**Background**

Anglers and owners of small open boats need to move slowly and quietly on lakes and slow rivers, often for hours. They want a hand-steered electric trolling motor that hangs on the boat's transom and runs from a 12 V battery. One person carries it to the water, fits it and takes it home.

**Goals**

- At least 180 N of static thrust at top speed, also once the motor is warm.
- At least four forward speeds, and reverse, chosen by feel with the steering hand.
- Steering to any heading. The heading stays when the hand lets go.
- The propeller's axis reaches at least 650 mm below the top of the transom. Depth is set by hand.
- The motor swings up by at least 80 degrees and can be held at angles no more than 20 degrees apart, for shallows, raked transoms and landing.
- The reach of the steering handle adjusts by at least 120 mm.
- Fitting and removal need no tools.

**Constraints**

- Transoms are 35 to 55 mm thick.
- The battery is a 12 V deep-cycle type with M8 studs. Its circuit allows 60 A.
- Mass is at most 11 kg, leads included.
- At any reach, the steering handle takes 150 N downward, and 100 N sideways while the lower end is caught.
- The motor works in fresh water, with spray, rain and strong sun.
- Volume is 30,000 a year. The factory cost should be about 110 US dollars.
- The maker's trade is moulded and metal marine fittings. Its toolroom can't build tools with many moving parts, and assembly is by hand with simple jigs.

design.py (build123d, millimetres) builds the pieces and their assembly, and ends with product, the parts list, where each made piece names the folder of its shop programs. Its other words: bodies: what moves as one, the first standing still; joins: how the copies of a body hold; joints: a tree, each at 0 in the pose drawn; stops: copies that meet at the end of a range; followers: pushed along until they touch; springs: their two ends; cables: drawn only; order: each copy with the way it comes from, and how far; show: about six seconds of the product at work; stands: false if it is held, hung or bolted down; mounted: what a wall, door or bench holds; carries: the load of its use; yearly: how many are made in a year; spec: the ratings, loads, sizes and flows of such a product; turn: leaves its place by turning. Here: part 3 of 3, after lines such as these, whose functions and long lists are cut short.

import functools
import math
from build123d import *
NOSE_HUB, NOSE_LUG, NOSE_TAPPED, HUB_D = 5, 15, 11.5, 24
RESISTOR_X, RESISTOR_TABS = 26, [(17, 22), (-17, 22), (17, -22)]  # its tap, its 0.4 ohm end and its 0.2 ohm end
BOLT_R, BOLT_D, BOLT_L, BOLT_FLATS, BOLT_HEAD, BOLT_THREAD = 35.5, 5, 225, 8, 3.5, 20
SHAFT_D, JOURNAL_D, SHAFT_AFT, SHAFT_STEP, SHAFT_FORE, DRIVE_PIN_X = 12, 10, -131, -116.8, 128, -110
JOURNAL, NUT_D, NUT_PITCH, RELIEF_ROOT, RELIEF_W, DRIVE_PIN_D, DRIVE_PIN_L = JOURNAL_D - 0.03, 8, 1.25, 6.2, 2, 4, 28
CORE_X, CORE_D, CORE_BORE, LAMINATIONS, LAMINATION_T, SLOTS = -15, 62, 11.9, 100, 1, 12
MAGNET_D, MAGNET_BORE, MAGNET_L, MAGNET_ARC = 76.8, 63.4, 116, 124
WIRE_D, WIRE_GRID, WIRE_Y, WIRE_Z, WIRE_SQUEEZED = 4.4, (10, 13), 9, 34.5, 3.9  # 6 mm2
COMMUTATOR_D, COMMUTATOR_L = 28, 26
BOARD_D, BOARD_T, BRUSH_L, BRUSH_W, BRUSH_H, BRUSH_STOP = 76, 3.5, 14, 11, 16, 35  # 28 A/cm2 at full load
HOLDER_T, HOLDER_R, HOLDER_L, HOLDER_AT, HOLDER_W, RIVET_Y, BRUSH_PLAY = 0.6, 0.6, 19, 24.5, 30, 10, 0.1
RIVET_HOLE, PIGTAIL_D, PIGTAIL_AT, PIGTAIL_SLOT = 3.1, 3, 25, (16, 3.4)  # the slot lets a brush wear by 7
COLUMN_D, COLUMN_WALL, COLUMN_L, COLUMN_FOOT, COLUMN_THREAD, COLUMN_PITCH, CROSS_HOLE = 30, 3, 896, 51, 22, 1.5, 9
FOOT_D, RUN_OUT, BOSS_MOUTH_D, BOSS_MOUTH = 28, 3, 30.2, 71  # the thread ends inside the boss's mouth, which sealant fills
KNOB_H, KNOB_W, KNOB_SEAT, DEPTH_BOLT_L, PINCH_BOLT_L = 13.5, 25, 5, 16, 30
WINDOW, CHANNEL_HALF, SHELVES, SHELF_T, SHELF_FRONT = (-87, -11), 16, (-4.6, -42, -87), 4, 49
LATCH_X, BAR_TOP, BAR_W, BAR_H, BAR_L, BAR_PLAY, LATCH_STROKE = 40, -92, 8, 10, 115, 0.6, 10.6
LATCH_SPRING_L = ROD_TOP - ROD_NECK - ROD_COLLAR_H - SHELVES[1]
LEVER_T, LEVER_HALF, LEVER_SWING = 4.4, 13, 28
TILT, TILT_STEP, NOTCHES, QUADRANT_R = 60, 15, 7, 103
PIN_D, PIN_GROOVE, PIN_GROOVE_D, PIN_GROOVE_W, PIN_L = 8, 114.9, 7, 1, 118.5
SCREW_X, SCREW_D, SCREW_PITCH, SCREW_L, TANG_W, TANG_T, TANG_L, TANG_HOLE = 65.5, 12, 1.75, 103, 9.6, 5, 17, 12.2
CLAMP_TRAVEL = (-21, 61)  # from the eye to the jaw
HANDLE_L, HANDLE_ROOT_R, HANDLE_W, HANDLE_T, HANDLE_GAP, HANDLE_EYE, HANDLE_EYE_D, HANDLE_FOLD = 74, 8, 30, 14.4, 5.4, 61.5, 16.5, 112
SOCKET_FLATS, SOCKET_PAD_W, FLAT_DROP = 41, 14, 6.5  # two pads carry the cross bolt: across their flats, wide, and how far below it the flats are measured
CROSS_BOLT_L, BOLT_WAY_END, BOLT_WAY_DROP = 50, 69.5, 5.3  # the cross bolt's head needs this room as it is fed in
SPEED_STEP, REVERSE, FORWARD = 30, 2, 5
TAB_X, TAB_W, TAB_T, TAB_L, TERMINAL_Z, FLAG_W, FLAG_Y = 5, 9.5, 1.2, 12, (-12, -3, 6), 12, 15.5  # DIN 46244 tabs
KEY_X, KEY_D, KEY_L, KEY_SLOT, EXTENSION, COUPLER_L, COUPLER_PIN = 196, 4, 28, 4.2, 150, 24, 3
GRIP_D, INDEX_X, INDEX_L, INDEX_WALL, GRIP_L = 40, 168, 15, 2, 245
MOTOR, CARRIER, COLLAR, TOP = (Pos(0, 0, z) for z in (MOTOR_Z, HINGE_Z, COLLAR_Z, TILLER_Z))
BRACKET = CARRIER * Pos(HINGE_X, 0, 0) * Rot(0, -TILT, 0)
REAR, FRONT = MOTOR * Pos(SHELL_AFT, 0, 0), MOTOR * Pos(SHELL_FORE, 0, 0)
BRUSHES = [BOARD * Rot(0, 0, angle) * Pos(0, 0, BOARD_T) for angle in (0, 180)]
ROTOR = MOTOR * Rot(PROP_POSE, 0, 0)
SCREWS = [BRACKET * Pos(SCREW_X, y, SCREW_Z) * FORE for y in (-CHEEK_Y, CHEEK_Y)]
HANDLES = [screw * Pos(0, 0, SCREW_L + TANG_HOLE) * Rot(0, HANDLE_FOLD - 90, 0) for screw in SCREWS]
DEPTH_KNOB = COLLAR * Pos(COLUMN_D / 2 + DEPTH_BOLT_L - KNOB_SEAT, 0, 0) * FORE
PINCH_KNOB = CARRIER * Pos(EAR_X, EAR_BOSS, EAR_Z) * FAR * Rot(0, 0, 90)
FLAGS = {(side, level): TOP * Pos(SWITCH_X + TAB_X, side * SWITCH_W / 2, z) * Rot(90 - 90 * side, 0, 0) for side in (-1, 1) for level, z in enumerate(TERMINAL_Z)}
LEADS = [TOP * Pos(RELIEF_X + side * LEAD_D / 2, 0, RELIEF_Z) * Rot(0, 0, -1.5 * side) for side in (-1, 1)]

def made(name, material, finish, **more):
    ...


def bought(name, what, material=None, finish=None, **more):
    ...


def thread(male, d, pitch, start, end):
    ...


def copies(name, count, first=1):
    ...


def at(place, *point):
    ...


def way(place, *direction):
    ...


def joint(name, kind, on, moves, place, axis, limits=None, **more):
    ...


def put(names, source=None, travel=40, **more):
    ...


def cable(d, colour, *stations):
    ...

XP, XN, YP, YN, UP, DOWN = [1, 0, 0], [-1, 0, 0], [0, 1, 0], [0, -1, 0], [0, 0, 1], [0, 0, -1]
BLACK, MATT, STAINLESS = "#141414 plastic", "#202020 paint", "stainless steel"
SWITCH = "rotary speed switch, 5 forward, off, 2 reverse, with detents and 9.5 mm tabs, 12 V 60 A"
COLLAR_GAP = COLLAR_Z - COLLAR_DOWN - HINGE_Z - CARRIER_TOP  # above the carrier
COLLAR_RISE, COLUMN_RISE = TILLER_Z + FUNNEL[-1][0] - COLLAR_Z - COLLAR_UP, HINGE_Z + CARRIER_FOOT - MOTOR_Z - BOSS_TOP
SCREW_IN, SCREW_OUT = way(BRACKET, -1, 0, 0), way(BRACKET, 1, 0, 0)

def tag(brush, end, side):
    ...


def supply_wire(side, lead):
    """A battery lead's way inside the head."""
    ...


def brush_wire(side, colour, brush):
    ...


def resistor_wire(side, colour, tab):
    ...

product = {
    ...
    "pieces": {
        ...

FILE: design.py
        **made("Column boss", "mild steel S235", MATT, threads=[thread(False, COLUMN_D, COLUMN_PITCH, [0, 0, BOSS_MOUTH], [0, 0, COLUMN_FOOT + RUN_OUT])]),
        **made("Nose cone", "aluminium A380", MATT, threads=[thread(False, BOLT_D, 0.8, [NOSE_LUG, 0, z], [NOSE_LUG + NOSE_TAPPED, 0, z]) for z in (-BOLT_R, BOLT_R)]),
        **made("Rear cap", "aluminium A380", MATT),
        **made("Through bolt", "stainless steel 304", STAINLESS, threads=[thread(True, BOLT_D, 0.8, [0, 0, -BOLT_L], [0, 0, BOLT_THREAD - BOLT_L])]),
        **made("Wire guard", "PA6-GF30", BLACK),
        **made("Wire plug", "rubber EPDM", "black rubber"),
        **made("Brush board", "bakelite", BLACK),
        **made("Brush holder", "brass C260", "brass"),
        **made("Brush spring", "stainless steel 304", STAINLESS),
        **made("Armature shaft", "stainless steel 316", STAINLESS, threads=[thread(True, NUT_D, NUT_PITCH, [SHAFT_AFT, 0, 0], [SHAFT_STEP - RELIEF_W, 0, 0])]),
        **made("Lamination", "steel DC01", "steel"),
        **made("Propeller", "PA6-GF30", "#0a0a0a plastic"),

        **made("Head base", "PP-GF30", BLACK),
        **made("Head cover", "ASA", BLACK),
        **made("Saddle clamp", "PA6-GF30", BLACK),
        **made("Bearing ring", "acetal (POM)", BLACK),
        **made("Tiller shaft", "aluminium 6061-T6", "aluminium"),
        **made("Switch coupler", "PA6-GF30", BLACK),
        **made("Sliding tube", "PVC", BLACK),
        **made("Index ring", "ASA", BLACK),
        **made("Grip", "rubber EPDM", "black rubber"),
        **bought("Hinge clip", f"DIN6799 {PIN_GROOVE_D}", finish=STAINLESS),
        **bought("Handle rivet", f"RIVET 3x{HANDLE_T}", finish=STAINLESS),
        **bought("Depth screw", f"ISO4017 M6x{DEPTH_BOLT_L}", STAINLESS, STAINLESS),
        **bought("Friction screw", f"ISO4017 M6x{PINCH_BOLT_L}", STAINLESS, STAINLESS),
        **bought("Cross bolt", f"ISO4017 M6x{CROSS_BOLT_L}", STAINLESS, STAINLESS),
        **bought("Cross bolt washer", "ISO7089 M6", STAINLESS, STAINLESS),
        **bought("Locknut", "ISO7040 M6", STAINLESS, STAINLESS),
        **bought("Collar nut", "ISO4035 M6", STAINLESS, STAINLESS),
        **bought("Housing seal", "ORING 81x1.5", "rubber NBR", "black rubber"),
        **bought("Bolt seal", "sealing washer 5 x 10 x 1, nitrile bonded to stainless", "rubber NBR", "black rubber", grams=0.4),  # a steel ring with a rubber lip
        **bought("Bush", "flanged sintered bush 10 x 16 x 16, flange 22 x 3", "sintered bronze", "bronze", grams=17),
        **bought("Shaft seal", "rotary shaft seal 10 x 22 x 7, type A, nbr", "rubber NBR", "black rubber", grams=4.6),
        **bought("Magnet", f"ferrite arc magnet {MAGNET_D} x {MAGNET_BORE} x {MAGNET_L}, {MAGNET_ARC} degrees", "ferrite", "#303030 plastic", grams=289),
        **bought("Speed resistor", "potted wire-wound resistor, tapped, 0.2 + 0.4 ohm, 125 W each section", "ceramic", "#c8c0a8 plastic", grams=150),
        **bought("Board screw", "TAPPING 4.2x13"),
        **bought("Holder rivet", "semi-tubular rivet 3 x 6, oval head, steel, grips 4.2", "zinc steel", "zinc steel", grams=0.37),  # drawn before its tip is rolled over
        **bought("Brush", f"copper-graphite brush {BRUSH_W} x {BRUSH_H} x {BRUSH_L} with pigtail, 55 A", "copper graphite", "#4a3028 plastic", grams=12),
        **bought("Winding", "enamelled copper wire 2 x 1.5 mm in slot liners, wound for 12 V 600 W", "copper", "copper", grams=1020),
        **bought("Commutator", f"commutator, {SLOTS} bars, {COMMUTATOR_D} x {SHAFT_D} x {COMMUTATOR_L}", "copper", "copper", grams=65),
        **bought("Thrust washer", "NYLON M10"),
        **bought("Thrust bearing", "needle thrust bearing AXK 1024 with two AS 1024 washers, 10 x 24 x 4, greased", "bearing steel 100Cr6", "steel", grams=9),
        **bought("Drive pin", f"ISO2338 {DRIVE_PIN_D}x{DRIVE_PIN_L}", STAINLESS, STAINLESS),
        **bought("Propeller washer", "ISO7089 M8", STAINLESS, STAINLESS),
        **bought("Propeller nut", "ISO7040 M8", STAINLESS, STAINLESS),
        **bought("Head screw", "TAPPING 3.5x13", STAINLESS, STAINLESS),
        **bought("Saddle screw", "TAPPING 4.2x19", STAINLESS, STAINLESS),
        **bought("Flag receptacle", f"flag receptacle {TAB_W} x {TAB_T} for 6 to 10 mm2, 60 A", "brass, tinned", "tin", grams=3),
        **bought("Speed switch", SWITCH, "PBT", BLACK, grams=70),
        **bought("Switch spindle", SWITCH, "PBT", "white plastic", grams=5),
        **bought("Strain relief", "strain relief bushing for twin cable 12 x 6, hole 15.9", "nylon", BLACK, grams=3),
        **bought("Battery lead", "thin-wall battery cable 10 mm2, 6 mm across", "TPE", "black rubber", grams=18),  # copper in a TPE sheath, weighed as drawn
        **bought("Fuse holder", "sealed in-line fuse holder for 10 mm2, with 60 A fuse", "nylon", BLACK, grams=14),
        **bought("Ring terminal", "bare ring terminal 10 mm2, M8", "copper, tinned", "tin", grams=3.4),
        **bought("Coupler pin", "slotted spring pin ISO 8752 3 x 20", STAINLESS, STAINLESS, grams=0.7, flexible=True),
        **bought("Key pin", f"ISO2338 {KEY_D}x{KEY_L}", STAINLESS, STAINLESS),
        **bought("Tiller circlip", "shaft circlip DIN 471 20 x 1.2, groove 19 x 1.3", "stainless spring steel 301", STAINLESS, grams=1.3, flexible=True),
        **bought("Friction ring", "ORING 16.5x2", "rubber EPDM", "black rubber"),  # fitted with silicone grease
    },
    "bodies": {
        "bracket": ["Clamp bracket-1"],
        **{f"screw {k}": [f"Clamp screw-{k}"] for k in (1, 2)},
        **{f"pad {k}": [f"Clamp pad-{k}"] for k in (1, 2)},
        **{f"handle {k}": [f"Clamp handle-{k}", f"Handle rivet-{k}"] for k in (1, 2)},
        "carrier": ["Carrier-1", "Friction liner-1", *copies("Liner", 2), "Locknut-1", "Latch spring-1"],
        "lever": ["Tilt lever-1"],
        "latch": ["Latch rod-1", "Latch bar-1"],
        "friction knob": ["Knob-2", "Friction screw-1"],
        "column": ["Column-1", "Shell-1", "Column boss-1", "Nose cone-1", "Rear cap-1", "Speed resistor-1", "Brush board-1", "Head base-1", "Head cover-1",
                   "Cross bolt-1", "Cross bolt washer-1", "Locknut-2", "Wire plug-1", "Bearing ring-1", "Speed switch-1", "Strain relief-1", "Fuse holder-1",
                   *copies("Holder rivet", 4), *copies("Head screw", 4), *copies("Saddle screw", 4), *copies("Flag receptacle", len(FLAGS)),
                   *[copy for name in ("Housing seal", "Through bolt", "Bolt seal", "Bush", "Shaft seal", "Magnet", "Wire guard", "Board screw", "Brush holder",
                                       "Brush", "Brush spring", "Saddle clamp", "Battery lead", "Ring terminal") for copy in copies(name, 2)]],
        "collar": ["Depth collar-1", "Collar nut-1"],
        "depth knob": ["Knob-1", "Depth screw-1"],
        "rotor": ["Armature shaft-1", *copies("Lamination", LAMINATIONS), "Winding-1", "Commutator-1", "Thrust washer-1", "Thrust bearing-1",
                  "Drive pin-1", "Propeller-1", "Propeller washer-1", "Propeller nut-1"],
        "tiller": ["Tiller shaft-1", "Switch coupler-1", "Switch spindle-1", "Coupler pin-1", *copies("Tiller circlip", 2), "Friction ring-1"],
        "grip": ["Sliding tube-1", "Key pin-1", "Index ring-1", "Grip-1"],
    },
    "joins": [  # the threads of the through bolts and the latch rod also take sealing thread locker
        ["Jaw pad-1", "Clamp bracket-1", "snap"],
        *[[liner, "Carrier-1", "snap"] for liner in ("Friction liner-1", *copies("Liner", 2))], ["Locknut-1", "Carrier-1", "glue"],
        ["Knob-1", "Depth screw-1", "overmould"], ["Knob-2", "Friction screw-1", "overmould"],
        ["Depth collar-1", "Collar nut-1", "overmould"],
        ["Column boss-1", "Shell-1", "weld"],  # MIG fillet all round
        ["Column-1", "Column boss-1", "glue"],  # screwed home on its seat at 60 N m, in sealing thread locker
        *[[copy, "Shell-1", "glue"] for copy in copies("Magnet", 2) + copies("Wire guard", 2)],  # on a mandrel that is located from the wire hole
        ["Speed resistor-1", "Nose cone-1", "glue"],  # bedded in thermal epoxy
        ["Wire plug-1", "Column boss-1", "press"],
        ["Bush-2", "Nose cone-1", "press"],  # bushes and seals are sold oversize and drawn at their seats' size
        *[[copy, "Rear cap-1", "press"] for copy in ["Bush-1", *copies("Shaft seal", 2)]],
        *[[copy, "Armature shaft-1", "press"] for copy in [*copies("Lamination", LAMINATIONS), "Commutator-1"]],  # on knurls
        *[[copy, f"Brush holder-{k // 2 + 1}", "stake"] for k, copy in enumerate(copies("Holder rivet", 4))],  # their tips are rolled over
        ["Winding-1", "Commutator-1", "solder"],  # fused in the tangs
        ["Battery lead-1", "Ring terminal-1", "crimp"], ["Battery lead-2", "Fuse holder-1", "crimp"], ["Fuse holder-1", "Ring terminal-2", "crimp"],
        *[[copy, "Strain relief-1", "press"] for copy in copies("Battery lead", 2)],  # its halves shut on them as it snaps in
        ["Strain relief-1", "Head base-1", "snap"], ["Coupler pin-1", "Tiller shaft-1", "press"], ["Key pin-1", "Sliding tube-1", "press"],
        *[[copy, "Speed switch-1", "press"] for copy in copies("Flag receptacle", len(FLAGS))],
        ["Index ring-1", "Sliding tube-1", "glue"], ["Grip-1", "Sliding tube-1", "press"],
    ],
    "joints": [
        *[joint(f"clamp {k}", "screw", "bracket", f"screw {k}", place, DOWN, [360 * mm / SCREW_PITCH for mm in CLAMP_TRAVEL],
                pitch=SCREW_PITCH, after={f"fold {k}": HANDLE_FOLD}) for k, place in enumerate(SCREWS, 1)],
        *[joint(f"swivel {k}", "hinge", f"screw {k}", f"pad {k}", place, UP) for k, place in enumerate(SCREWS, 1)],  # the pads also rock a little
        *[joint(f"fold {k}", "hinge", f"screw {k}", f"handle {k}", place, YN, [0, 2 * HANDLE_FOLD], holds_by="hand") for k, place in enumerate(HANDLES, 1)],
        joint("tilt", "hinge", "bracket", "carrier", BRACKET, YP, [-TILT, (NOTCHES - 1) * TILT_STEP - TILT],
              after={"lever": LEVER_SWING}, holds_by=["Latch bar-1", "Clamp bracket-1"]),
        joint("lever", "hinge", "carrier", "lever", BRACKET, YN, [0, LEVER_SWING]),
        joint("latch", "slide", "carrier", "latch", CARRIER * Pos(LATCH_X, 0, 0), DOWN, [0, LATCH_STROKE]),
        joint("friction", "screw", "carrier", "friction knob", PINCH_KNOB, UP, [0, 8 * 360], pitch=1, comes_out=True),
        joint("column", "turn-slide", "carrier", "column", CARRIER, UP, {"slide": [-COLLAR_GAP - COLLAR_RISE, COLUMN_RISE], "turn": [-180, 180]},
              after={"friction": 360, "depth lock": 360, "collar": COLLAR_RISE}, holds_by=["Friction liner-1", "Column-1"]),
        joint("collar", "slide", "column", "collar", COLLAR, UP, [-COLLAR_GAP - COLUMN_RISE, COLLAR_RISE],
              after={"friction": 360, "depth lock": 360, "column.slide": COLUMN_RISE}, holds_by=["Depth screw-1", "Column-1"]),
        joint("depth lock", "screw", "collar", "depth knob", DEPTH_KNOB, UP, [0, 10 * 360], pitch=1, comes_out=True),
        joint("propeller", "hinge", "column", "rotor", MOTOR, XN),
        joint("speed", "hinge", "column", "tiller", TOP, XN, [-REVERSE * SPEED_STEP, FORWARD * SPEED_STEP], holds_by=["Switch spindle-1", "Speed switch-1"]),
        joint("reach", "slide", "tiller", "grip", TOP, XP, [0, EXTENSION], holds_by=["Friction ring-1", "Sliding tube-1"]),
    ],
    "stops": [
        {"joint": "tilt", "at": -TILT, "between": ["Carrier-1", "Clamp bracket-1"]},
        {"joint": "tilt", "at": (NOTCHES - 1) * TILT_STEP - TILT, "between": ["Latch bar-1", "Clamp bracket-1"]},
        *[{"joint": "lever", "at": angle, "between": ["Tilt lever-1", "Carrier-1"]} for angle in (0, LEVER_SWING)],
        *[{"joint": "speed", "at": step * SPEED_STEP, "between": ["Switch coupler-1", "Head base-1"]} for step in (-REVERSE, FORWARD)],
        *[{"joint": "reach", "at": reach, "between": ["Key pin-1", "Tiller shaft-1"]} for reach in (0, EXTENSION)],
    ],
    "followers": [{"joint": "latch", "between": ["Latch rod-1", "Tilt lever-1"], "toward": -1}],
    "springs": [{"copy": "Latch spring-1", "from": ["carrier", at(CARRIER, LATCH_X, 0, SHELVES[1])], "to": ["latch", at(CARRIER, LATCH_X, 0, SHELVES[1] + LATCH_SPRING_L)]}],
    "cables": [
        supply_wire(-1, LEADS[0]), supply_wire(1, LEADS[1]),
        brush_wire(1, "red", BRUSHES[0]), brush_wire(-1, "black", BRUSHES[1]),
        resistor_wire(1, "yellow", RESISTOR_TABS[0]), resistor_wire(-1, "blue", RESISTOR_TABS[1]),
        cable(WIRE_D, "red", (at(FRONT, RESISTOR_X - 6, *RESISTOR_TABS[2]), XN), *[(at(MOTOR, x, WIRE_Y, -WIRE_Z), XN) for x in (98, -26)],  # resistor to the plus brush
              (at(MOTOR, -39, 23, -25), [-1, 1, 1.2]), (tag(BRUSHES[0], 1, -1), UP)),
        *[cable(PIGTAIL_D, "#b87333", (at(brush, PIGTAIL_AT, 0, BRUSH_H), XP), (at(brush, HOLDER_AT - 1, 9, BRUSH_H + 3), way(brush, 0, 1, -0.3)),  # pigtails
                (at(brush, HOLDER_AT - 4, 18, 11), XN), (tag(brush, -1, 1), way(brush, 0, -1, 0))) for brush in BRUSHES],
    ],
    "order": [
        {"group": "armature", "steps": [
            put("Armature shaft-1"), *[put(copy, XP, 150) for copy in copies("Lamination", LAMINATIONS)], put("Commutator-1", XN, 100),
            put("Winding-1", in_place="wound"), put("Thrust washer-1", XN, 80), put("Thrust bearing-1", XP)]},
        {"group": "board", "steps": [
            put("Brush board-1"), put(copies("Brush", 2), XP), put(copies("Brush spring", 2), XP), put(copies("Brush holder", 2), XP), put(copies("Holder rivet", 4), XN)]},
        {"group": "rear", "steps": [
            put("Rear cap-1"), put("Bush-1", XP, 60), put("Shaft seal-1", XN), put("Shaft seal-2", XN), put("Housing seal-1", XP),
            put("@board", XP, 50), put(copies("Board screw", 2), XP, 50),
            put("@armature", XP, 120)]},  # into the open cap, while two hooks draw the brushes back by their pigtails
        {"group": "nose", "steps": [put("Nose cone-1"), put("Speed resistor-1", XN, 60), put("Bush-2", XN), put("Housing seal-2", XN)]},
        {"group": "motor", "steps": [
            put("Shell-1"), put("Column boss-1", UP), put(copies("Magnet", 2), XP, 140), put(copies("Wire guard", 2), XP, 140),
            put("@rear", XN, 190), put("@nose", XP),
            put(copies("Bolt seal", 2), XN), put(copies("Through bolt", 2), XN, BOLT_L + 20),
            put("Wire plug-1", UP), put("Column-1", UP), put("Drive pin-1", way(ROTOR, 0, 0, 1)), put("Propeller-1", XN), put("Propeller washer-1", XN), put("Propeller nut-1", XN)]},
        *[{"group": f"knob {k}", "steps": [put(screw), put(f"Knob-{k}", source)]}  # moulded round the screw's head
          for k, screw, source in ((1, "Depth screw-1", XP), (2, "Friction screw-1", YP))],
        {"group": "swivel", "steps": [
            put("Carrier-1"), put("Liner-1", UP, 90), put("Friction liner-1", UP), put("Liner-2", DOWN), put("Locknut-1", YN), put("@knob 2", YP)]},
        {"group": "collar", "steps": [put("Depth collar-1"), put("Collar nut-1", XN, 10), put("@knob 1", XP)]},  # moulded round the nut
        {"group": "tiller", "steps": [
            put("Tiller shaft-1"), *[put(f"Tiller circlip-{k}", XN, 100) for k in (2, 1)], put("Switch coupler-1", XN), put("Coupler pin-1", UP), put("Bearing ring-1", XP, 280),
            put("Index ring-1", XP, 260), put("Friction ring-1", XP), put("Sliding tube-1", XP, 260), put("Key pin-1", UP), put("Grip-1", XP, 260),
            put(["Speed switch-1", "Switch spindle-1"], XN), put(copies("Flag receptacle", 3), YN, 15), put(copies("Flag receptacle", 3, 4), YP, 15)]},
        {"group": "leads", "steps": [put("Strain relief-1"), *[put(copy, DOWN) for copy in copies("Battery lead", 2)], put("Fuse holder-1", way(LEADS[1], 0, 1, 0)),
                                     *[put(f"Ring terminal-{k}", way(lead, 0, 1, 0)) for k, lead in enumerate(LEADS, 1)]]},
        put("Clamp bracket-1"), put("Jaw pad-1", SCREW_OUT, 10), put(copies("Clamp screw", 2), SCREW_OUT, 60),
        put(copies("Clamp pad", 2), SCREW_IN, 10), put(copies("Clamp handle", 2), SCREW_OUT), put(copies("Handle rivet", 2), YN, 20),
        put("@swivel", XN, 130), put("Latch bar-1", YN, 130), put("Latch spring-1", UP, 70), put("Latch rod-1", UP, 130), put("Tilt lever-1", UP),
        put("Hinge pin-1", YN, 130), put("Hinge clip-1", way(BRACKET, 0, 0, -1), 20),
        put("@motor", DOWN, 420), put("@collar", UP, 210), put("Head base-1", UP, 90),
        put("Cross bolt-1", path=[[CROSS_BOLT_L - (SOCKET_FLATS - COLUMN_D) / 2 + 0.25, 0, 0], [0, 0, 60]]), put("Cross bolt washer-1", XN, 10), put("Locknut-2", XN, 10),
        put("@leads", DOWN), put("@tiller", UP, 50), put(copies("Saddle clamp", 2), UP), put(copies("Saddle screw", 4), UP),
        put("Head cover-1", UP, 50), put(copies("Head screw", 4), DOWN, 80),
    ],
    "show": [
        {"move": {"reach": 120, "speed": 150}, "seconds": 1},
        {"move": {"propeller": 1440, "column.turn": 40}, "seconds": 2, "steady": True},
        {"move": {"speed": 0, "column.turn": 0, "reach": 0}, "seconds": 1},
        {"move": {"lever": LEVER_SWING}, "seconds": 0.5},
        {"move": {"tilt": -TILT}, "seconds": 1.2},
        {"move": {"lever": 0}, "seconds": 0.4},
    ],
    "stands": False,
    "mounted": ["Clamp bracket-1"],
    "carries": [{"on": ["Propeller-1"], "newtons": 200, "way": XP}],
    "spec": {"volts": 12, "watts": 600,  # 200 N at 1200 rpm and 49 A; 185 N once the winding is hot
             "work": [{"drive": "lever", "by": "finger", "out": "latch", "travel": LATCH_STROKE}],
             "loads": [{"on": "Grip-1", "newtons": 150, "way": DOWN, "at": at(TOP, INDEX_X + GRIP_L - 35, 0, 0)},
                       {"joint": "speed", "newton_metres": 5}, *[{"joint": f"clamp {k}", "newton_metres": 5} for k in (1, 2)]]},
}
